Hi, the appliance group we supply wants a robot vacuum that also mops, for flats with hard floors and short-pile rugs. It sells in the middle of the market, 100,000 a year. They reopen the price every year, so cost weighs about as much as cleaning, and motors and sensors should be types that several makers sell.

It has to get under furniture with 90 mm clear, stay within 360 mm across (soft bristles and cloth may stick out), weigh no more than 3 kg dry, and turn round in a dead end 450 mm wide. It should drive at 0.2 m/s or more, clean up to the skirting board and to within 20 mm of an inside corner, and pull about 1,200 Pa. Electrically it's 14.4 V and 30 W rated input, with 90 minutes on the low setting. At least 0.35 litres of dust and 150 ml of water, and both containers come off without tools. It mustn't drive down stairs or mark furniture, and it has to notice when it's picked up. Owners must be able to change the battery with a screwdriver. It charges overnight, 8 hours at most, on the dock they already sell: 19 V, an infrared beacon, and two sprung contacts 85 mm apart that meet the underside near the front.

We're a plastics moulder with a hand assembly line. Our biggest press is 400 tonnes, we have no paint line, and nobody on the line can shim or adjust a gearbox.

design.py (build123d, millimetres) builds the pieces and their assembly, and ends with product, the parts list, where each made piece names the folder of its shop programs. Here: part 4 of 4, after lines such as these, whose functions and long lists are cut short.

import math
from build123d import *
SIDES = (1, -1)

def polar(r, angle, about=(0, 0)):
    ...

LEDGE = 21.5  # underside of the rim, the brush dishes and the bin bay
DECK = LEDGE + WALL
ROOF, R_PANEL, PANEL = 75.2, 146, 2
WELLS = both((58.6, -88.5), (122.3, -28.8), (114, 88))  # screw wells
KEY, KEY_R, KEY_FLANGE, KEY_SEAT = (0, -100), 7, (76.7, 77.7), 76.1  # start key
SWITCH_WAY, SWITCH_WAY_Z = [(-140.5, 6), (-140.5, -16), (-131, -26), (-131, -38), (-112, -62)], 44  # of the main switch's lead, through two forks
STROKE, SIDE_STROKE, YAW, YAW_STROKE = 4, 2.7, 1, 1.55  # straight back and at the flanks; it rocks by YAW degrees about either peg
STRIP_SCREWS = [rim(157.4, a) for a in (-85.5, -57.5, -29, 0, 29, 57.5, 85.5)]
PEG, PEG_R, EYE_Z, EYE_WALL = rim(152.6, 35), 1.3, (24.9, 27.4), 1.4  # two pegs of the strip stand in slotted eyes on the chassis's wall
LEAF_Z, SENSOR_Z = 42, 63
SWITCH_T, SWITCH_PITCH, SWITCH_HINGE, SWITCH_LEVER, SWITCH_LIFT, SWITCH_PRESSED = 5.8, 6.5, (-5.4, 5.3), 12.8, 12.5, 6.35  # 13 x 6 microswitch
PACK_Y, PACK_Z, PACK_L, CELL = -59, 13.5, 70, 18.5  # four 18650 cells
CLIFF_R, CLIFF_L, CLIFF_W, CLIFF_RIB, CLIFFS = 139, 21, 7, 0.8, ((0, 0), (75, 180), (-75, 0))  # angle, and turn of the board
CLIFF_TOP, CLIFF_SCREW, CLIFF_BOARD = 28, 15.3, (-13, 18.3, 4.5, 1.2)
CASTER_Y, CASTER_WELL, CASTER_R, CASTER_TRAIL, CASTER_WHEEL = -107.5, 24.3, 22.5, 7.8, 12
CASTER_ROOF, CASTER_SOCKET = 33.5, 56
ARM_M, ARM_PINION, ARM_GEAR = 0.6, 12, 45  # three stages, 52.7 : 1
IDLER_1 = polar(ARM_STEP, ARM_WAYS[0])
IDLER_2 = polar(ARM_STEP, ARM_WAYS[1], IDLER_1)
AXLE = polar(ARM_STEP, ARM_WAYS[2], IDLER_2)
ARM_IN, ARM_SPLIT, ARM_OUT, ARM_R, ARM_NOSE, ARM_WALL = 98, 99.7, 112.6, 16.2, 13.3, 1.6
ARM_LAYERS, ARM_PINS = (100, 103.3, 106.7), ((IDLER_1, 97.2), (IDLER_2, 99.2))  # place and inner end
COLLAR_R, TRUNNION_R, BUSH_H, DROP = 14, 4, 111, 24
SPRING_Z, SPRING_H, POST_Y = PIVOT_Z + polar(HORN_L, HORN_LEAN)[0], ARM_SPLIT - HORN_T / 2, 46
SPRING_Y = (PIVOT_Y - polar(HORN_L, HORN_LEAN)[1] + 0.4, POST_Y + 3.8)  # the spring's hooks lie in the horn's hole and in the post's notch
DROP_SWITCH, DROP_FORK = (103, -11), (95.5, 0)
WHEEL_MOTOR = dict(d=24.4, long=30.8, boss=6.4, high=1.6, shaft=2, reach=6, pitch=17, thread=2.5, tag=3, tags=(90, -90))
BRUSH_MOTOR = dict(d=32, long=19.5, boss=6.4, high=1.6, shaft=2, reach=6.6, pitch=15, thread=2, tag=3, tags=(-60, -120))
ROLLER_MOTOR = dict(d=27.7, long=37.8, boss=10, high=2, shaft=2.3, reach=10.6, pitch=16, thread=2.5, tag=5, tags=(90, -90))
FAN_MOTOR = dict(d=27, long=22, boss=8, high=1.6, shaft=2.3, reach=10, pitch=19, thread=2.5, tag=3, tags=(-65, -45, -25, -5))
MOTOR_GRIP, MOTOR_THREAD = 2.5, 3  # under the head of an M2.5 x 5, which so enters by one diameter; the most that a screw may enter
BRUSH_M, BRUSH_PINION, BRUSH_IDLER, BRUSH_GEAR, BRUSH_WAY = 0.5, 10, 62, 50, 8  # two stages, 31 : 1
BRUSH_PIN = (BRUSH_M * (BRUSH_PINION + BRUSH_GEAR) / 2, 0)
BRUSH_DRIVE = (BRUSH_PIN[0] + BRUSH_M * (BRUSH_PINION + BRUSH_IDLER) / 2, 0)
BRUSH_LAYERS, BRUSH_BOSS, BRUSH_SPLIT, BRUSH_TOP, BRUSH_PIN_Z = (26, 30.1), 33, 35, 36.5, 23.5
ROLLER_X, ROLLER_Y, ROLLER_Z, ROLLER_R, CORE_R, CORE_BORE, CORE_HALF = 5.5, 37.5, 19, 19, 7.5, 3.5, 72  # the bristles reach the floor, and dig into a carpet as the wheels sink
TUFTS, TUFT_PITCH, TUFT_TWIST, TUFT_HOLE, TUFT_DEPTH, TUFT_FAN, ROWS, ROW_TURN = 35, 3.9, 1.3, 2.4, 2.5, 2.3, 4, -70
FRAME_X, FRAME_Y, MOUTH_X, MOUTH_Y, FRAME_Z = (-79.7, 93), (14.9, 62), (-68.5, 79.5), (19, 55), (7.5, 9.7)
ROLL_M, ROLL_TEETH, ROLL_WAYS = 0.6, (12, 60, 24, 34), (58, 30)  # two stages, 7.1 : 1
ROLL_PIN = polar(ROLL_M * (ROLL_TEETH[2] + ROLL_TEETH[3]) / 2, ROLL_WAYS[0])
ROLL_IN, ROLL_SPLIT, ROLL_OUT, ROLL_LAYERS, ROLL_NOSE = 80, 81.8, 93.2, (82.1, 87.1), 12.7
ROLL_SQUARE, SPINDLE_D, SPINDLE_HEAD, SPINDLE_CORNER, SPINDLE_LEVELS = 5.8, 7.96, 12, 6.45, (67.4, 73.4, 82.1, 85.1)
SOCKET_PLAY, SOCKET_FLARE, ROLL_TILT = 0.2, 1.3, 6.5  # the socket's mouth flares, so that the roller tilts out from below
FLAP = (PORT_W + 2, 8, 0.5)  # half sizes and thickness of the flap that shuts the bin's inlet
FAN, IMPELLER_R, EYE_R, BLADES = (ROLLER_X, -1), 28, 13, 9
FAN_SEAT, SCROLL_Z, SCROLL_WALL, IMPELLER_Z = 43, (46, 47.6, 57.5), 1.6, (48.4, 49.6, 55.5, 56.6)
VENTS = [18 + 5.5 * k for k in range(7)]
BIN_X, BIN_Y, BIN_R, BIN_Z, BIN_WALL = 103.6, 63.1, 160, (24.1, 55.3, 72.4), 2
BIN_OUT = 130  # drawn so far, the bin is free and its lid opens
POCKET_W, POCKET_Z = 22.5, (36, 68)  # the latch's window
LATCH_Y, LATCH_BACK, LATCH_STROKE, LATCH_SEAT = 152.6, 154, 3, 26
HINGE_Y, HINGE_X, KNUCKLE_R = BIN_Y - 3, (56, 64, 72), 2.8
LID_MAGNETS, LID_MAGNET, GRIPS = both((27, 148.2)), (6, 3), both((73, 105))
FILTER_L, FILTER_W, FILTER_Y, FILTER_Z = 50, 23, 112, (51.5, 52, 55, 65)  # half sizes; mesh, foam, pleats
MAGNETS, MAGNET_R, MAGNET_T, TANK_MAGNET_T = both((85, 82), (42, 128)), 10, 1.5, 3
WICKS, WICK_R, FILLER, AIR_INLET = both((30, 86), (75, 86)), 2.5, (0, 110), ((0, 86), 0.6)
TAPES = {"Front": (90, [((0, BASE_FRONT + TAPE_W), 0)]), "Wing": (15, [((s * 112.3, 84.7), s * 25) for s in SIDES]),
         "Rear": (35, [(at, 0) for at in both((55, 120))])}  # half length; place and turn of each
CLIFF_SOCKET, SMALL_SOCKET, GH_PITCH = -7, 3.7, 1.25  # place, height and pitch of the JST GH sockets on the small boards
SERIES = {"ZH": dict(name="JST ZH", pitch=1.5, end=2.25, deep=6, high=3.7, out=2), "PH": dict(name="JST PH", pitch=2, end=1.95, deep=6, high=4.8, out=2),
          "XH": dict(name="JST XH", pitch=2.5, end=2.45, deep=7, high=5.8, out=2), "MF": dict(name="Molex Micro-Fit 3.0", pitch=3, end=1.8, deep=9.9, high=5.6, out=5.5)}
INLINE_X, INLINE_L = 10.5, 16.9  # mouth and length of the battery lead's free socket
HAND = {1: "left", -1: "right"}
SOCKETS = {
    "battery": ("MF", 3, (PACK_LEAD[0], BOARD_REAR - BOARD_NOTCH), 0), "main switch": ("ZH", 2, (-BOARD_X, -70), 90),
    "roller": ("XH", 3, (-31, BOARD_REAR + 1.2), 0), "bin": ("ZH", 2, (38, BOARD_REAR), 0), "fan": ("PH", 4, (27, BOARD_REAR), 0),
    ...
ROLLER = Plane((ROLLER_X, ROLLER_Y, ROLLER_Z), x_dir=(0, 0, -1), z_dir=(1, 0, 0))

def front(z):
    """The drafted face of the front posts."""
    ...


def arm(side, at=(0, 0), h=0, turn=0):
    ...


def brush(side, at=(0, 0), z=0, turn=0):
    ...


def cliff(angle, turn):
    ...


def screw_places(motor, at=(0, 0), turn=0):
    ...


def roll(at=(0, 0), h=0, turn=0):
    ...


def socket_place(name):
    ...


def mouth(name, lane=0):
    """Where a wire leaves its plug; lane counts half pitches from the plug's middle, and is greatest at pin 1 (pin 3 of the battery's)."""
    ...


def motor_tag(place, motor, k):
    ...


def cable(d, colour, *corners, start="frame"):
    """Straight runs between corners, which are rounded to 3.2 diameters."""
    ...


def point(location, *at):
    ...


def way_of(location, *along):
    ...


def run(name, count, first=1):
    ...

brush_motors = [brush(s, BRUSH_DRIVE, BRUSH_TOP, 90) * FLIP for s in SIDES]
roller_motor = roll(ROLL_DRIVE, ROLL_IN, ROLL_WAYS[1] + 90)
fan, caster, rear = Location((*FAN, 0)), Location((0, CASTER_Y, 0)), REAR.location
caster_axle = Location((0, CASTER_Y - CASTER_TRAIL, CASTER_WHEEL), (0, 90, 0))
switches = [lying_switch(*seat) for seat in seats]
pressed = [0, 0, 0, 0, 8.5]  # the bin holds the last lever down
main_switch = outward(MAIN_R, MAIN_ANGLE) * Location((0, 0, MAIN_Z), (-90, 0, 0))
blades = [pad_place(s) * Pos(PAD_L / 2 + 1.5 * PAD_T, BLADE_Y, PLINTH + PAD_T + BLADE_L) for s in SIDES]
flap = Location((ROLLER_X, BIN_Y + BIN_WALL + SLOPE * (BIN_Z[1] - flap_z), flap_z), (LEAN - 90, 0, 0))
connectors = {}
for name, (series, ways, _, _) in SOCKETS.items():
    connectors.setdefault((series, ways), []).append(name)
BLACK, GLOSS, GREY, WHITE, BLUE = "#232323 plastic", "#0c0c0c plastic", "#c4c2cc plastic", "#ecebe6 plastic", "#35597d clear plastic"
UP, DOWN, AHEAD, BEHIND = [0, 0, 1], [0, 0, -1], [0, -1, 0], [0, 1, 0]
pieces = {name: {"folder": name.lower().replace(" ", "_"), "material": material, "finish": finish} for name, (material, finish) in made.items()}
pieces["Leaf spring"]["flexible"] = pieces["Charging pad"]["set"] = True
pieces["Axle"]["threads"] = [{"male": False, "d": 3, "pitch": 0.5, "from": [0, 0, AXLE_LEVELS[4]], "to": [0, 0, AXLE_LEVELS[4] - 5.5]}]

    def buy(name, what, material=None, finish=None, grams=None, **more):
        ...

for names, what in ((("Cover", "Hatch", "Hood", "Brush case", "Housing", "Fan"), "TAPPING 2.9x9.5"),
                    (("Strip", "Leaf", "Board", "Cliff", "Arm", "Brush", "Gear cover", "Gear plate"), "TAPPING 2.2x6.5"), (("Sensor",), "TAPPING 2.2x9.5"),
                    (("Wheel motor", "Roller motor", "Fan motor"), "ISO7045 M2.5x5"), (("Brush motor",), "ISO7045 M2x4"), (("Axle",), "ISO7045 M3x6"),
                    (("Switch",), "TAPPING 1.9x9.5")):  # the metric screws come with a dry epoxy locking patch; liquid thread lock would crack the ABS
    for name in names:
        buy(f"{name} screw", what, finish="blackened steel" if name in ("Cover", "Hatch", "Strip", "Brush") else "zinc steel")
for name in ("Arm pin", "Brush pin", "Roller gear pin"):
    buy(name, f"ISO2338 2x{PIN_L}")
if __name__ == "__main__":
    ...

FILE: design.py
    buy("Hinge pin", "knurled pin 2 x 16, knurled at one end", "stainless steel 420", "stainless steel", 0.4)
    buy("Roller pin", "knurled pin 3 x 18, knurled at one end", "stainless steel 420", "stainless steel", 1)
    buy("Caster pin", "knurled pin 2.5 x 36, knurled at one end", "stainless steel 420", "stainless steel", 1.4)
    for name, motor, what, grams in (
            ("Wheel", WHEEL_MOTOR, "brushed DC motor 370, 12 V 4 W, 4500 rpm, with Hall encoder", 52),
            ("Brush", BRUSH_MOTOR, "brushed DC motor 500, 12 V 1.5 W, 5600 rpm", 45),
            ("Roller", ROLLER_MOTOR, "small brushed DC motor 385, 12 V 8 W, 9500 rpm", 75),
            ("Fan", FAN_MOTOR, "brushless DC motor with driver, 14.4 V 18 W, 16000 rpm", 48)):
        tapped = [{"male": False, "d": motor["thread"], "pitch": 0.2 + motor["thread"] / 10, "from": [*p, 0], "to": [*p, -MOTOR_THREAD]} for p in screw_places(motor)]
        what += ", knurled shaft"
        buy(f"{name} motor", what, "steel", "zinc steel", grams, threads=tapped)
        buy(f"{name} motor shaft", what, "steel", "steel", round(motor["shaft"] ** 2 * (motor["long"] + motor["reach"]) / 160, 1) + (name == "Wheel"))
    buy("Wheel encoder", pieces["Wheel motor"]["bought"], "FR4", "green plastic", 2)
    buy("Axle bush", "flanged sintered bronze bush 6 x 10 x 10, flange 14 x 2", "sintered bronze", "bronze", 4.3)
    buy("Roller bush", "flanged sintered bronze bush 8 x 12 x 8, flange 16 x 2", "sintered bronze", "bronze", 4.5)
    buy("Caster bush", "flanged plastic plain bush 4 x 5.5 x 4, flange 9.5 x 0.75", "pom", "grey plastic", 0.1)
    buy("Battery pack", "lithium-ion pack, 4 x 18650 in series, 14.4 V 2.6 Ah, with protection board and thermistor", "lithium-ion cells", "#2f6fb5 plastic", 200)
    buy("Microswitch", "subminiature microswitch with lever, 13 x 6, 3 A", "pbt", "black plastic", 0.5)
    buy("Switch lever", pieces["Microswitch"]["bought"], "stainless steel 301", "stainless steel", 0.1)
    buy("Main switch", "rectangular rocker switch 15 x 10.5, cut-out 13.5 x 8.5, 1-pole, 3 A", "pa66", "black plastic", 1.4)
    buy("Rocker", pieces["Main switch"]["bought"], "pa66", "black plastic", 0.5)
    buy("Key switch", "surface-mount key, PTS645 series, 6 x 6 x 5, 1.6 N", "pa6", "black plastic", 0.25)
    buy("Key plunger", pieces["Key switch"]["bought"], "pom", "grey plastic", 0.03)
    buy("Magnet", f"MAGNET {2 * MAGNET_R}x{MAGNET_T}")
    buy("Tank magnet", f"MAGNET {2 * MAGNET_R}x{TANK_MAGNET_T}")
    buy("Lid magnet", "MAGNET {}x{}".format(*LID_MAGNET))
    buy("Fan washer", "large or penny washer ISO7093 M3, 9 x 0.8, zinc steel", "mild steel", "zinc steel", 0.35)
    for series, ways in connectors:
        kind, colour = SERIES[series], BLACK if series == "MF" else WHITE
        grams = ways * kind["pitch"] * kind["deep"] * kind["high"] / 800
        buy(f"Socket {series}{ways}", f"{kind['name']} board header, {ways}-way", "pa66", colour, round(grams + 0.05, 2))
        buy(f"Plug {series}{ways}", f"{kind['name']} crimp housing with contacts, {ways}-way", "pa66", colour, round(grams, 2))
    pieces["Battery plug"] = dict(pieces["Plug MF3"])
    buy("Battery socket", "Molex Micro-Fit 3.0 free-hanging crimp housing with pins, 3-way", "pa66", BLACK, 0.9)
    buy("Receptacle", "insulated crimp receptacle for a tab 2.8 x 0.5", "pa66", "red plastic", 0.4)
    sockets, plugs = ([c for (series, ways), names in connectors.items() for c in run(f"{half} {series}{ways}", len(names))] for half in ("Socket", "Plug"))
    buy("Brush tuft", "tuft of nylon bristles, 4 x 73", "nylon bristles", "#e6e6e4 plastic", 0.7, flexible=True)
    buy("Bristle row", "nylon bristles, a row of 35 tufts", "nylon bristles", "#1b1b19 plastic", 2.5, flexible=True)
    buy("Pleated filter", "HEPA filter, pleated, 97 x 43 x 10", "filter paper", "white paper", 12)
    buy("Filter seal", "self-adhesive soft foam tape 2 x 3", "foam", "black foam", 0.15)
    for name, (half, _) in TAPES.items():
        buy(f"{name} tape", f"self-adhesive hook-and-loop tape 20 mm, {2 * half} long", "fabric", "white fabric", round(half / 45, 1))
    tapes = [c for name, (_, places) in TAPES.items() for c in run(f"{name} tape", len(places))]
    buy("Cloth edging", "polyester binding tape 6 mm", "fabric", "#c6d8f3 fabric", 1.5)

    def hinge(name, on, at, axis, **more):
        return {"name": name, "type": "hinge", "on": on, "moves": name, "at": list(at), "axis": axis, **more}

    def slide(name, on, at, axis, span, **more):
        return {"name": name, "type": "slide", "on": on, "moves": name, "at": list(at), "axis": axis, "range": span, **more}

    def geared(follows, drive, ratio, follower, driver):
        return {"follows": follows, "drive": drive, "ratio": -ratio, "between": [follower, driver]}

    def put(names, way=None, travel=30, **more):
        return {"put": [names] if isinstance(names, str) else names, **({"from": way, "travel": travel} if way else {}), **more}

    def group(name, *steps):
        return {"group": name, "steps": list(steps)}

    bodies = {
        "frame": ["Chassis-1"],
        "bumper": ["Bumper-1", "Bumper window-1", "Bumper strip-1", *run("Strip screw", len(STRIP_SCREWS))],
        "caster": ["Caster dome-1", "Caster stem-1", "Caster pin-1"],
        "caster roller": ["Caster roller-1"],
        "roller": ["Roller core-1", "Drive cap-1", "Idle cap-1", "Roller pin-1", "Roller gear-1", "Roller spindle-1", *run("Bristle row", ROWS)],
        "roller idler": ["Roller idler-1"],
        "roller rotor": ["Roller motor shaft-1", "Roller pinion-1"],
        "fan": ["Fan motor shaft-1", "Impeller-1", "Impeller shroud-1"],
        "bin": ["Bin-1", "Bin fascia-1", "Inlet flap-1", "Latch spring-1", *run("Lid magnet", 2)],
        "bin lid": ["Bin lid-1", "Filter tray-1", "Filter mesh-1", "Filter foam-1", "Pleated filter-1", "Filter seal-1", "Lid seal-1",
                    *run("Hinge pin", 2), *run("Lid magnet", 2, 3)],
        "latch": ["Bin latch-1"],
        "start key": ["Start key-1", "Key plunger-1"],
        "rocker": ["Rocker-1"],
    }
    joins = [
        ["Top panel-1", "Top cover-1", "glue"], ["Sensor window-1", "Sensor shroud-1", "glue"], ["Battery cushion-1", "Chassis-1", "glue"],
        ["Bumper window-1", "Bumper-1", "glue"], ["Main switch-1", "Chassis-1", "snap"], ["Key switch-1", "Main board-1", "solder"], ["Start key-1", "Key plunger-1", "rests"],
        ["Caster stem-1", "Caster dome-1", "press"], ["Caster pin-1", "Caster dome-1", "press"], *([c, "Chassis-1", "press"] for c in run("Caster bush", 2)),
        ["Roller pinion-1", "Roller motor shaft-1", "press"], ["Roller bush-1", "Gear plate-1", "press"],
        ["Roller gear-1", "Roller spindle-1", "press"], ["Roller gear pin-1", "Gear plate-1", "press"],
        ["Drive cap-1", "Roller core-1", "glue"], ["Idle cap-1", "Roller core-1", "glue"], ["Roller pin-1", "Idle cap-1", "press"],
        ["Roller frame-1", "Chassis-1", "snap"], ["Scraper lip-1", "Roller frame-1", "glue"],
        ["Impeller-1", "Fan motor shaft-1", "press"], ["Impeller shroud-1", "Impeller-1", "weld"],
        ["Scroll cover-1", "Fan scroll-1", "weld"], ["Air duct-1", "Scroll cover-1", "weld"],
        ["Port gasket-1", "Roller housing-1", "glue"], ["Port gasket-2", "Air duct-1", "glue"],
        ["Bin fascia-1", "Bin-1", "weld"], ["Inlet flap-1", "Bin-1", "glue"], ["Filter tray-1", "Bin lid-1", "snap"], ["Filter mesh-1", "Filter tray-1", "glue"],
        ["Filter foam-1", "Filter mesh-1", "rests"], ["Pleated filter-1", "Filter foam-1", "rests"],
        ["Filter seal-1", "Pleated filter-1", "glue"], ["Lid seal-1", "Filter tray-1", "glue"],
        *([c, on, "glue"] for c, on in zip(run("Lid magnet", 4), ("Bin-1", "Bin-1", "Bin lid-1", "Bin lid-1"))),
        ["Tank base-1", "Tank shell-1", "weld"], ["Tank plug-1", "Tank shell-1", "press"], ["Cloth edging-1", "Mop cloth-1", "sew"],
        *([c, "Main board-1", "solder"] for c in sockets), *([c, "Tank base-1", "press"] for c in run("Wick", len(WICKS))),
        *([c, socket, "press"] for c, socket in zip(plugs, sockets)),  # a plug clicks into its socket's lock
        ["Battery plug-1", "Battery socket-1", "press"], ["Battery socket-1", "Battery hatch-1", "rests"],
        *([c, "Tank base-1", "glue"] for c in tapes), *([c, "Mop cloth-1", "sew"] for c in tapes),  # the hooks grip the cloth's loops, and it peels off for washing
        *([c, "Roller core-1", "press"] for c in run("Bristle row", ROWS)),  # each tuft is folded over a wire anchor that bites into its hole
    ]
    upper_magnets, lower_magnets = run("Magnet", len(MAGNETS)), run("Tank magnet", len(MAGNETS))
    for upper, lower in zip(upper_magnets, lower_magnets):
        joins += [[upper, "Chassis-1", "glue"], [lower, "Tank shell-1", "glue"], [lower, upper, "magnet"]]
    joints = [
        # The bumper floats: it goes straight back, or rocks about one peg while the other goes back
        {"name": "bumper", "type": "turn-slide", "on": "frame", "moves": "bumper", "at": [0, PEG[1], EYE_Z[0]], "axis": BEHIND, "about": UP,
         "range": {"slide": [0, STROKE], "turn": [-YAW, YAW]}, "after": {"bumper.slide": YAW_STROKE}},
        hinge("caster", "frame", (0, CASTER_Y, CASTER_ROOF + 2), UP),
        hinge("caster roller", "caster", point(caster_axle), [1, 0, 0]),
        hinge("roller", "frame", point(ROLLER.location), [1, 0, 0]),
        hinge("roller idler", "frame", point(roll(ROLL_PIN, ROLL_LAYERS[1])), [1, 0, 0]),
        hinge("roller rotor", "frame", point(roller_motor), [1, 0, 0]),
        hinge("fan", "frame", (*FAN, FAN_SEAT), DOWN),
        slide("bin", "frame", (0, FILTER_Y, DECK), BEHIND, [0, BIN_OUT], comes_out=True, after={"latch": LATCH_STROKE}, holds_by=["Bin latch-1", "Top cover-1"]),
        # Magnets keep the lid shut and a hand holds it open; away from the robot it folds right back
        hinge("bin lid", "bin", (0, HINGE_Y, BIN_Z[1]), [1, 0, 0], range=[0, 100], after={"latch": LATCH_STROKE, "bin": BIN_OUT}, holds_by="hand"),
        slide("latch", "bin", (0, LATCH_Y, sum(POCKET_Z) / 2), DOWN, [0, LATCH_STROKE]),
        slide("start key", "frame", (*KEY, ROOF), DOWN, [0, 0.25]),
        hinge("rocker", "frame", point(main_switch, 0, 0, 0.75), way_of(main_switch, 0, 1, 0), range=[0, 22], holds_by=["Rocker-1", "Main switch-1"]),
    ]
    stops = [{"joint": "bumper.slide", "at": at, "between": [piece, "Chassis-1"]} for at, piece in ((0, "Bumper strip-1"), (STROKE, "Bumper-1"))]
    stops += [{"joint": "latch", "at": at, "between": ["Bin latch-1", "Bin fascia-1"]} for at in (0, LATCH_STROKE)]
    couples = [geared("roller idler", "roller", ROLL_TEETH[3] / ROLL_TEETH[2], "Roller idler-1", "Roller gear-1"),
               geared("roller rotor", "roller idler", ROLL_TEETH[1] / ROLL_TEETH[0], "Roller pinion-1", "Roller idler-1")]
    # Torques and speeds at the joints: motor x ratio x 0.9 a stage; the peaks of roller and wheels are set by their drivers' current limits
    drives = [{"joint": "roller", "by": ["Roller motor-1", "Roller motor shaft-1"], "rated": 0.046, "peak": 0.12, "speed": 6600},
              {"joint": "fan", "by": ["Fan motor-1", "Fan motor shaft-1"], "rated": 0.008, "peak": 0.016, "speed": 96000}]
    springs = [{"copy": "Latch spring-1", "from": ["bin", [0, LATCH_Y, LATCH_SEAT]], "to": ["latch", [0, LATCH_Y, POCKET_Z[0] + LATCH_STROKE + 0.1]]}]
    followers, bends, units = [], [["Leaf spring-1", "Bumper-1"]], []
    for k, (name, pusher) in enumerate((("left bump lever", "Bumper-1"), ("right bump lever", "Bumper-1"), ("left drop lever", "Left arm plate-1"),
                                        ("right drop lever", "Right arm plate-1"), ("bin lever", "Bin-1"))):
        bodies[name] = [f"Switch lever-{k + 1}"]
        joints.append(hinge(name, "frame", point(switches[k], *SWITCH_HINGE, SWITCH_T / 2), way_of(switches[k], 0, 0, -1), range=[-pressed[k], 10.5 - pressed[k]]))
        followers.append({"joint": name, "between": [f"Switch lever-{k + 1}", pusher], "toward": -1})

    def switch(n):
        return put([f"Microswitch-{n}", f"Switch lever-{n}"], UP, 40)

    for n, side in enumerate(SIDES, 1):
        hand, out, inward = HAND[side], [side, 0, 0], [-side, 0, 0]
        arm_plate, arm_case, hood = (f"{hand.title()} {piece}-1" for piece in ("arm plate", "arm case", "wheel hood"))
        first, second = run("Wheel idler", 2, 2 * n - 1)
        pins, arm_screws, tufts = run("Arm pin", 2, 2 * n - 1), run("Arm screw", 3, 3 * n - 2), run("Brush tuft", 3, 3 * n - 2)
        motor_screws = run("Wheel motor screw", 2, 2 * n - 1)
        bodies |= {
            f"{hand} arm": [arm_plate, arm_case, f"Wheel motor-{n}", f"Wheel encoder-{n}", f"Axle bush-{n}", *pins, *arm_screws, *motor_screws],
            f"{hand} wheel": [f"{piece}-{n}" for piece in ("Wheel hub", "Tyre", "Axle", "Axle gear", "Axle screw")],
            f"{hand} second idler": [second], f"{hand} first idler": [first],
            f"{hand} wheel rotor": [f"Wheel motor shaft-{n}", f"Wheel pinion-{n}"],
            f"{hand} brush": [f"Brush hub-{n}", f"Brush gear-{n}", f"Brush screw-{n}", *tufts],
            f"{hand} brush idler": [f"Brush idler-{n}"],
            f"{hand} brush rotor": [f"Brush motor shaft-{n}", f"Brush pinion-{n}"],
        }
        joints += [
            # The robot's weight holds the arm on its upper stop, against the spring
            hinge(f"{hand} arm", "frame", point(arm(side, h=ARM_LAYERS[1])), [-1, 0, 0], range=[0, DROP], lifted=True, holds_by="load"),
            *(hinge(f"{hand} {name}", f"{hand} arm", point(arm(side, at, h)), [1, 0, 0]) for name, at, h in (
                ("wheel", AXLE, BUSH_H + 5), ("second idler", IDLER_2, ARM_LAYERS[2]), ("first idler", IDLER_1, ARM_LAYERS[1]), ("wheel rotor", (0, 0), ARM_IN))),
            *(hinge(f"{hand} {name}", "frame", point(brush(side, at, z)), [0, 0, -side]) for name, at, z in (
                ("brush", (0, 0), LEDGE), ("brush idler", BRUSH_PIN, BRUSH_LAYERS[1]), ("brush rotor", BRUSH_DRIVE, BRUSH_TOP))),
        ]
        stops += [{"joint": f"{hand} arm", "at": 0, "between": [arm_case, hood]}, {"joint": f"{hand} arm", "at": DROP, "between": [arm_plate, hood]}]
        stage = ARM_GEAR / ARM_PINION
        couples += [
            geared(f"{hand} second idler", f"{hand} wheel", stage, second, f"Axle gear-{n}"),
            geared(f"{hand} first idler", f"{hand} second idler", stage, first, second),
            geared(f"{hand} wheel rotor", f"{hand} first idler", stage, f"Wheel pinion-{n}", first),
            geared(f"{hand} brush idler", f"{hand} brush", BRUSH_GEAR / BRUSH_PINION, f"Brush idler-{n}", f"Brush gear-{n}"),
            geared(f"{hand} brush rotor", f"{hand} brush idler", BRUSH_IDLER / BRUSH_PINION, f"Brush pinion-{n}", f"Brush idler-{n}"),
        ]
        drives += [{"joint": f"{hand} wheel", "by": [f"Wheel motor-{n}", f"Wheel motor shaft-{n}"], "rated": 0.15, "peak": 0.38, "speed": 450},
                   {"joint": f"{hand} brush", "by": [f"Brush motor-{n}", f"Brush motor shaft-{n}"], "rated": 0.04, "peak": 0.15, "speed": 960}]
        springs.append({"copy": f"Wheel spring-{n}", "from": [f"{hand} arm", [side * SPRING_H, SPRING_Y[0], SPRING_Z]], "to": ["frame", [side * SPRING_H, SPRING_Y[1], SPRING_Z]]})
        bends += [[c, f"Tyre-{n}"] for c in tufts]
        joins += [
            [f"Wheel pinion-{n}", f"Wheel motor shaft-{n}", "press"], [f"Axle gear-{n}", f"Axle-{n}", "press"], [f"Axle bush-{n}", arm_case, "press"],
            [f"Tyre-{n}", f"Wheel hub-{n}", "overmould"], [f"Axle screw-{n}", f"Axle-{n}", "glue"],  # the screw's epoxy patch
            [f"Brush pinion-{n}", f"Brush motor shaft-{n}", "press"], [f"Hair guard-{n}", "Chassis-1", "glue"],
            *([f"Brush hub-{n}", c, "overmould"] for c in tufts), [f"Hinge pin-{n}", "Bin lid-1", "press"],
            *([c, arm_plate, "press"] for c in pins), [f"Brush pin-{n}", f"Brush case-{n}", "press"], [f"Receptacle-{n}", f"Charging pad-{n}", "press"],
            [f"Charging pad-{n}", "Chassis-1", "stake"],  # its two tabs are folded over
        ]
        units += [
            group(f"{hand} axle", put(f"Axle-{n}"), put(f"Axle gear-{n}", inward)),
            group(f"{hand} case", put(arm_case), put(f"Axle bush-{n}", out)),
            group(f"{hand} tyred wheel", put(f"Wheel hub-{n}"), put(f"Tyre-{n}", out)),
            group(f"{hand} wheel unit", put(arm_plate), put([f"Wheel motor-{n}", f"Wheel motor shaft-{n}", f"Wheel encoder-{n}"], inward), put(motor_screws, out),
                  put([f"Wheel pinion-{n}", *pins], out), put(first, out), put(second, out), put(f"@{hand} axle", out), put(f"@{hand} case", out, 40),
                  put(arm_screws, inward), put(f"@{hand} tyred wheel", out), put(f"Axle screw-{n}", out)),
            put(f"@{hand} wheel unit", UP, 80), put(hood, UP, 50), put(run("Hood screw", 3, 3 * n - 2), UP, 50), switch(n + 2), put(f"Wheel spring-{n}", UP),
            group(f"{hand} brush motor", put(f"Brush cover-{n}"), put([f"Brush motor-{n}", f"Brush motor shaft-{n}"], UP),
                  put(run("Brush motor screw", 2, 2 * n - 1), DOWN), put(f"Brush pinion-{n}", DOWN)),
            group(f"{hand} brush gearbox", put(f"Brush case-{n}"), put(f"Brush pin-{n}", UP), put(f"Brush gear-{n}", UP), put(f"Brush idler-{n}", UP)),
            put(f"@{hand} brush gearbox", UP, 60),
            put(f"@{hand} brush motor", UP, 60), put(run("Brush case screw", 3, 3 * n - 2), UP, 50), put(f"Hair guard-{n}", DOWN),
            group(f"{hand} side brush", put(tufts), put(f"Brush hub-{n}", UP)),
        ]

    order = [
        put("Chassis-1"), put([*run("Charging pad", 2), *upper_magnets, "Battery cushion-1"], DOWN, 50),
        put(run("Receptacle", 2), UP, 60), put("Caster bush-1", DOWN), put("Caster bush-2", UP),
        put(["Main switch-1", "Rocker-1"], way_of(main_switch, 0, 0, 1)),
        put(run("Cliff window", 6), UP, 60), put(run("Cliff board", 3), UP, 60), put(run("Cliff screw", 3), UP, 60),

        group("caster unit", put("Caster dome-1"), put("Caster roller-1", DOWN), put("Caster pin-1", [1, 0, 0], 45)),
        put("@caster unit", DOWN, 40), put("Caster stem-1", UP, 50),
        *units,
        group("roller shaft", put("Roller spindle-1"), put("Roller gear-1", [-1, 0, 0])),
        group("roller drive", put("Gear plate-1"), put(["Roller motor-1", "Roller motor shaft-1"], [1, 0, 0]), put(run("Roller motor screw", 2), [-1, 0, 0]),
              put("Roller bush-1", [1, 0, 0]), put(["Roller pinion-1", "Roller gear pin-1"], [-1, 0, 0]), put("@roller shaft", [-1, 0, 0]), put("Roller idler-1", [-1, 0, 0]),
              put("Gear cover-1", [-1, 0, 0]), put(run("Gear cover screw", 3), [1, 0, 0])),
        group("brush roller", put("Roller core-1"), *(put(f"Bristle row-{k + 1}", way_of(ROLLER.location, *polar(1, ROW_TURN + 43 + 360 * k / ROWS), 0)) for k in range(ROWS)),
              put("Drive cap-1", [-1, 0, 0]), put("Idle cap-1", [1, 0, 0]), put("Roller pin-1", [1, 0, 0]), put("Bearing block-1", [1, 0, 0])),
        group("roller unit", put("Roller housing-1"), put("@roller drive", [-1, 0, 0], 60), put(run("Gear plate screw", 2), [-1, 0, 0]),
              put("Port gasket-1", BEHIND)),
        put("@roller unit", UP, 80), put(run("Housing screw", 5), UP, 60), *(switch(n) for n in (1, 2, 5)), put(run("Switch screw", 3), UP, 40),
        group("fan wheel", put("Impeller-1"), put("Impeller shroud-1", UP)),
        group("fan unit", put("Fan scroll-1"), put(["Fan motor-1", "Fan motor shaft-1"], DOWN), put(run("Fan motor screw", 2), UP), put("@fan wheel", UP),
              put("Scroll cover-1", UP), put("Air duct-1", UP), put("Port gasket-2", BEHIND)),
        put(run("Fan cushion", 3), UP, 40), put("@fan unit", UP, 70), put(run("Fan cushion", 3, 4), UP),
        put(run("Fan washer", 3), UP), put(run("Fan screw", 3), UP, 40),
        group("sensor front", put("Sensor shroud-1"), put("Sensor window-1", AHEAD)),
        put(["Leaf spring-1", "Sensor board-1"], AHEAD), put("@sensor front", AHEAD), put([*run("Leaf screw", 2), *run("Sensor screw", 2)], AHEAD),
        group("controller", put("Main board-1"), put(["Key switch-1", "Key plunger-1"], UP), put(sockets, UP)),
        put("@controller", UP), put(run("Board screw", 4), UP),
        *({"put": [plug], "path": [way_of(socket_place(name), 0, SERIES[SOCKETS[name][0]]["deep"] - 1, 0), [0, 0, 20]]} for plug, name in zip(plugs, sum(connectors.values(), []))),
        group("filter", put("Pleated filter-1"), put("Filter seal-1", in_place="wound")),
        group("tray", put("Filter tray-1"), put(["Filter mesh-1", "Lid seal-1"], UP), put("Filter foam-1", UP), put("@filter", UP)),
        group("lid", put("Bin lid-1"), put(run("Lid magnet", 2, 3), DOWN), put("@tray", DOWN)),
        group("dust bin", put("Bin-1"), put(["Latch spring-1", *run("Lid magnet", 2)], UP, 50), put("Bin latch-1", UP, 50), put("Bin fascia-1", BEHIND),
              {"put": ["Inlet flap-1"], "path": [[0, 5, 0], [0, 0, 30]]}, put("@lid", UP, turn={"at": [0, HINGE_Y, BIN_Z[1]], "axis": [1, 0, 0], "angle": 20}),
              put("Hinge pin-1", [1, 0, 0], 50), put("Hinge pin-2", [-1, 0, 0], 50)),
        put("@dust bin", BEHIND, BIN_OUT),
        group("top", put("Top cover-1"), put("Start key-1", UP), put("Top panel-1", UP)),
        put("@top", UP, 70), put(run("Cover screw", len(WELLS)), DOWN, 50),
        group("glazed bumper", put("Bumper-1"), put("Bumper window-1", BEHIND)),
        put("@glazed bumper", AHEAD, 170), put("Bumper strip-1", DOWN), put(run("Strip screw", len(STRIP_SCREWS)), DOWN),
        put(["Battery socket-1", "Battery pack-1"], DOWN, 50), {"put": ["Battery plug-1"], "path": [[SERIES["MF"]["deep"] - 1, 0, 0], [0, 0, -20]]},
        put("Battery hatch-1", DOWN), put(run("Hatch screw", 2), DOWN),
        {"put": ["@brush roller"], "turn": {"at": [-SPINDLE_LEVELS[0] - 2, ROLLER_Y, ROLLER_Z], "axis": BEHIND, "angle": ROLL_TILT},
         "path": [way_of(Rot(0, ROLL_TILT, 0), 5.5, 0, 0), [0, 0, -45]]},
        group("guard", put("Roller frame-1"), put("Scraper lip-1", DOWN)), put("@guard", DOWN),
        put("@left side brush", DOWN), put("@right side brush", DOWN), put(run("Brush screw", 2), DOWN),
        group("mop", put("Tank base-1"), put(run("Wick", len(WICKS)), UP), put("Tank shell-1", UP), put(["Tank plug-1", *lower_magnets], UP),
              put(tapes, DOWN), put("Mop cloth-1", DOWN), put("Cloth edging-1", in_place="wound")),  # the binding is folded round the edge and sewn
        put("@mop", DOWN),
    ]

    # Supply rails
    #   VBAT  14.4 V, 2.1 A running, since the controller throttles the fan to keep within 30 W; 5.0 A with every drive at its limit: the pack (with its own protection) > Micro-Fit lead, 8.5 A > fuse 5 A, time-lag >
    #         P-channel MOSFET > all motor drivers. The main switch (ZH2) carries only the MOSFET's gate current. The drivers pulse the 12 V motors down to their voltage
    #   DOCK  19 V, 0.7 A: charging pads > XH2 > diode > charger chip, 0.6 A to 16.8 V > fuse > pack. It works by itself, wakes a flat pack at a tenth of
    #         that current, and watches the pack's thermistor, which comes on the yellow wire of the battery lead
    #   +5V   0.5 A, step-down from VBAT or the pads, whichever is higher: encoders;  +3V3  0.4 A from +5V: controller, gyroscope, Wi-Fi, sensors and their emitters
    # Loads and inputs; the controller reads each brushed motor's current on a shunt, and stops one that is jammed
    #   wheel motors with Hall encoders: one H-bridge each, which limits at 0.4 A to spare the last pinion; PH6 (motor +, motor -, 5 V, ground, A, B)
    #   roller motor: an H-bridge, which limits at 1.8 A; XH3 with its middle way empty, which no other lead fits
    #   side brush motors, 0.5 A stalled: one low-side MOSFET with flywheel diode each; PH2. The right socket has its poles the other way round, so that both sweep inward
    #   fan 1.25 A with its own driver: PH4 (VBAT, ground, speed, tacho)
    #   cliff boards: PH3 (emitter, ground, signal);  sensor board: PH8 (3.3 V, ground, I2C for the range finder, dock receiver, two obstacle signals, emitters)
    #   bump, wheel-drop and bin microswitches: ZH2 to inputs with pull-ups. The main switch cuts all drives; no joint has a brake
    WIRE, THIN, PAIR = 1.2, 1, ((1, "red"), (-1, "black"))
    level = mouth("fan").Z

    def raised(at, z):
        return Vector(at.X, at.Y, z)

    def switch_tag(n, lane):
        return Vector(point(switches[n], -2.54 - 2.54 * lane, -5, SWITCH_T / 2))

    def lanes(ways):
        return zip(range(ways - 1, -ways, -2), ("red", "black", "yellow", "white", "blue", "green", "orange", "grey"))

    def cliff_pin(n, lane):
        """Pin 1, the greatest lane, lies toward the board's -x."""
        return Vector(point(cliff(*CLIFFS[n]), CLIFF_SOCKET - lane * GH_PITCH / 2, 0, CLIFF_TOP + CLIFF_BOARD[3] + SMALL_SOCKET))

    cables = []
    for lane, colour in lanes(3):
        tag, end = mouth("pack", lane), mouth("battery", lane)
        loop, z = tag + (7.2 - 0.85 * lane, 0, 0), PACK_Z + CELL - 0.8 * lane  # the pack's lead leaves between two cells, and lies in the pocket
        cables.append(cable(1.5, colour, (-20, PACK_Y + CELL / 2 + 4, z), (-8, PACK_Y + 16.6, z), (2, PACK_Y + 16.6, z), (12, tag.Y, z), raised(loop, z), loop, tag))
        cables.append(cable(1.5, colour, (INLINE_X - INLINE_L, tag.Y, tag.Z), (end.X, tag.Y, tag.Z), (end.X, tag.Y, end.Z), end))
        tag, end = cliff_pin(0, lane), mouth("front cliff", lane)
        cables.append(cable(THIN, colour, tag, raised(tag, level), end - (0, 4, 0), end))
    for k, (lane, colour) in enumerate(lanes(4)):
        tag, end = motor_tag(fan * Pos(0, 0, FAN_SEAT), FAN_MOTOR, k) + (1.3, 0, 1.5), mouth("fan", lane)
        cables.append(cable(WIRE, colour, tag, (47, tag.Y, tag.Z), (47, tag.Y, level), end + (0, 10 - lane / 2, 0), end))
    for lane, colour in lanes(8):
        tag, end = Vector(point(front(SENSOR_Z), -lane * GH_PITCH / 2, 0, -SMALL_SOCKET)), mouth("sensors", lane)
        cables.append(cable(THIN, colour, tag, tag + (0, 7 + lane / 2.5, 0), end - (0, 6 - lane / 2.5, 0), end))
    for lane, colour in PAIR:
        tag, end = motor_tag(roller_motor, ROLLER_MOTOR, lane < 0), mouth("roller", 2 * lane)
        riser = Vector(lane - 34, tag.Y, tag.Z)
        cables.append(cable(WIRE, colour, tag, riser, raised(riser, end.Z), end + (0, 8, 0), end))
        tag, end = switch_tag(4, -lane), mouth("bin", lane)
        cables.append(cable(THIN, "yellow", tag, tag - (0, 5.5, 0), raised(tag - (0, 5.5, 0), 70), raised(end + (0, 18, 0), 70), end + (0, 7, 0), end))
        tag, end, z = Vector(point(main_switch, 2.5 + 2.5 * lane, -1.4, -15)), mouth("main switch", lane), SWITCH_WAY_Z + 0.55 * lane
        cables.append(cable(THIN, "orange", tag, raised(tag, z), *((x, y, z) for x, y in SWITCH_WAY), (-96, end.Y, end.Z + 3.5), end + (-7, 0, 3.5), end - (2, 0, 0), end))
        tag, end = Vector(point(blades[lane > 0], 0, 0, 9)), mouth("pads", lane)
        cables.append(cable(WIRE, colour, tag, raised(tag, 52), raised(end - (0, 8, 0), 52), raised(end - (0, 8, 0), end.Z), end))
    for n, side in enumerate(SIDES):
        hand, out = HAND[side], Vector(side, 0, 0)
        for lane, colour in lanes(6):  # the loop gives the arm its travel
            tag, end = Vector(point(arm(side, (side * lane, 16), ARM_IN - WHEEL_MOTOR["long"] - 6))), mouth(f"{hand} wheel", lane)
            cables.append(cable(THIN, colour, tag, raised(tag, 52), (end.X, tag.Y + 7, 58), (end.X, tag.Y + 7, level), end, start=f"{hand} arm"))
        for lane, colour in lanes(3):
            tag, end = cliff_pin(n + 1, lane), mouth(f"{hand} cliff", lane)
            cables.append(cable(THIN, colour, tag, raised(tag, 50 + 1.5 * lane), end + out * (30 + 2 * lane), end))
        for lane, colour in PAIR:
            tag, end = motor_tag(brush_motors[n], BRUSH_MOTOR, lane < 0), mouth(f"{hand} brush", lane)
            cables.append(cable(WIRE, colour, tag, raised(tag, level), end + out * (4.5 + side * lane), end))
            tag, end = switch_tag(n, lane), mouth(f"{hand} bump", side * lane)
            riser = tag + Vector(way_of(switches[n], 0, -5, 0))
            cables.append(cable(THIN, "blue", tag, riser, raised(riser, end.Z), end + out * 6, end))
            tag, end = switch_tag(n + 2, lane), mouth(f"{hand} drop", -side * lane)
            turn = Vector(side * (86 - lane), DROP_FORK[1] + 0.55 * lane, tag.Z)
            cables.append(cable(THIN, "white", tag, (tag.X, turn.Y, tag.Z), turn, (turn.X, end.Y, end.Z), end))

    product = {
        "name": "Robot vacuum with mop",
        "yearly": 100000,
        "pieces": pieces, "bodies": bodies, "joins": joins, "joints": joints, "stops": stops, "couples": couples, "followers": followers,
        "limbs": [{"name": "flap", "of": "Inlet flap-1", "box": [[-FLAP[0] - 1, -4, -1], [FLAP[0] + 1, FLAP[1] + 1, 2]], "at": point(flap, 0, -4, FLAP[2] / 2),
                   "axis": [1, 0, 0], "range": [0, 70]}],
        "springs": springs, "bends": bends, "drives": drives, "cables": cables, "order": order,
        "rolls": {"along": AHEAD, "wheels": [["left wheel", "Tyre-1"], ["right wheel", "Tyre-2"], ["caster roller", "Caster roller-1"]]},
        "show": [
            {"move": {"start key": 0.25}, "seconds": 0.3},
            {"move": {"start key": 0, "roll": 350, "left brush": 720, "right brush": 720, "roller": 1440, "fan": 3600}, "seconds": 2.5, "steady": True},
            {"move": {"bumper.slide": STROKE}, "seconds": 0.3},
            {"move": {"bumper.slide": YAW_STROKE, "bumper.turn": YAW}, "seconds": 0.3},
            {"move": {"bumper.slide": 0, "bumper.turn": 0, "roll": 150, "caster": 180, "left brush": 1080, "right brush": 1080, "roller": 2160, "fan": 5400}, "seconds": 1.5},
            {"move": {"latch": LATCH_STROKE}, "seconds": 0.3},
            {"move": {"bin": BIN_OUT}, "seconds": 0.8},
            {"move": {"bin lid": 90}, "seconds": 0.6},
        ],
        "spec": {"grams": 2700, "volts": 14.4, "watts": 30, "flows": [
            {"of": "air", "in": [ROLLER_X, MOUTH_Y[0] + 2, FRAME_Z[1]], "out": [0, FILTER_Y, FILTER_Z[0] - 6], "open": {"flap": 70}, "bore": 8},
            {"of": "air", "in": [0, FILTER_Y, FILTER_Z[3] + 3], "out": [148, VENTS[3], 51], "bore": 4},
        ]},
    }
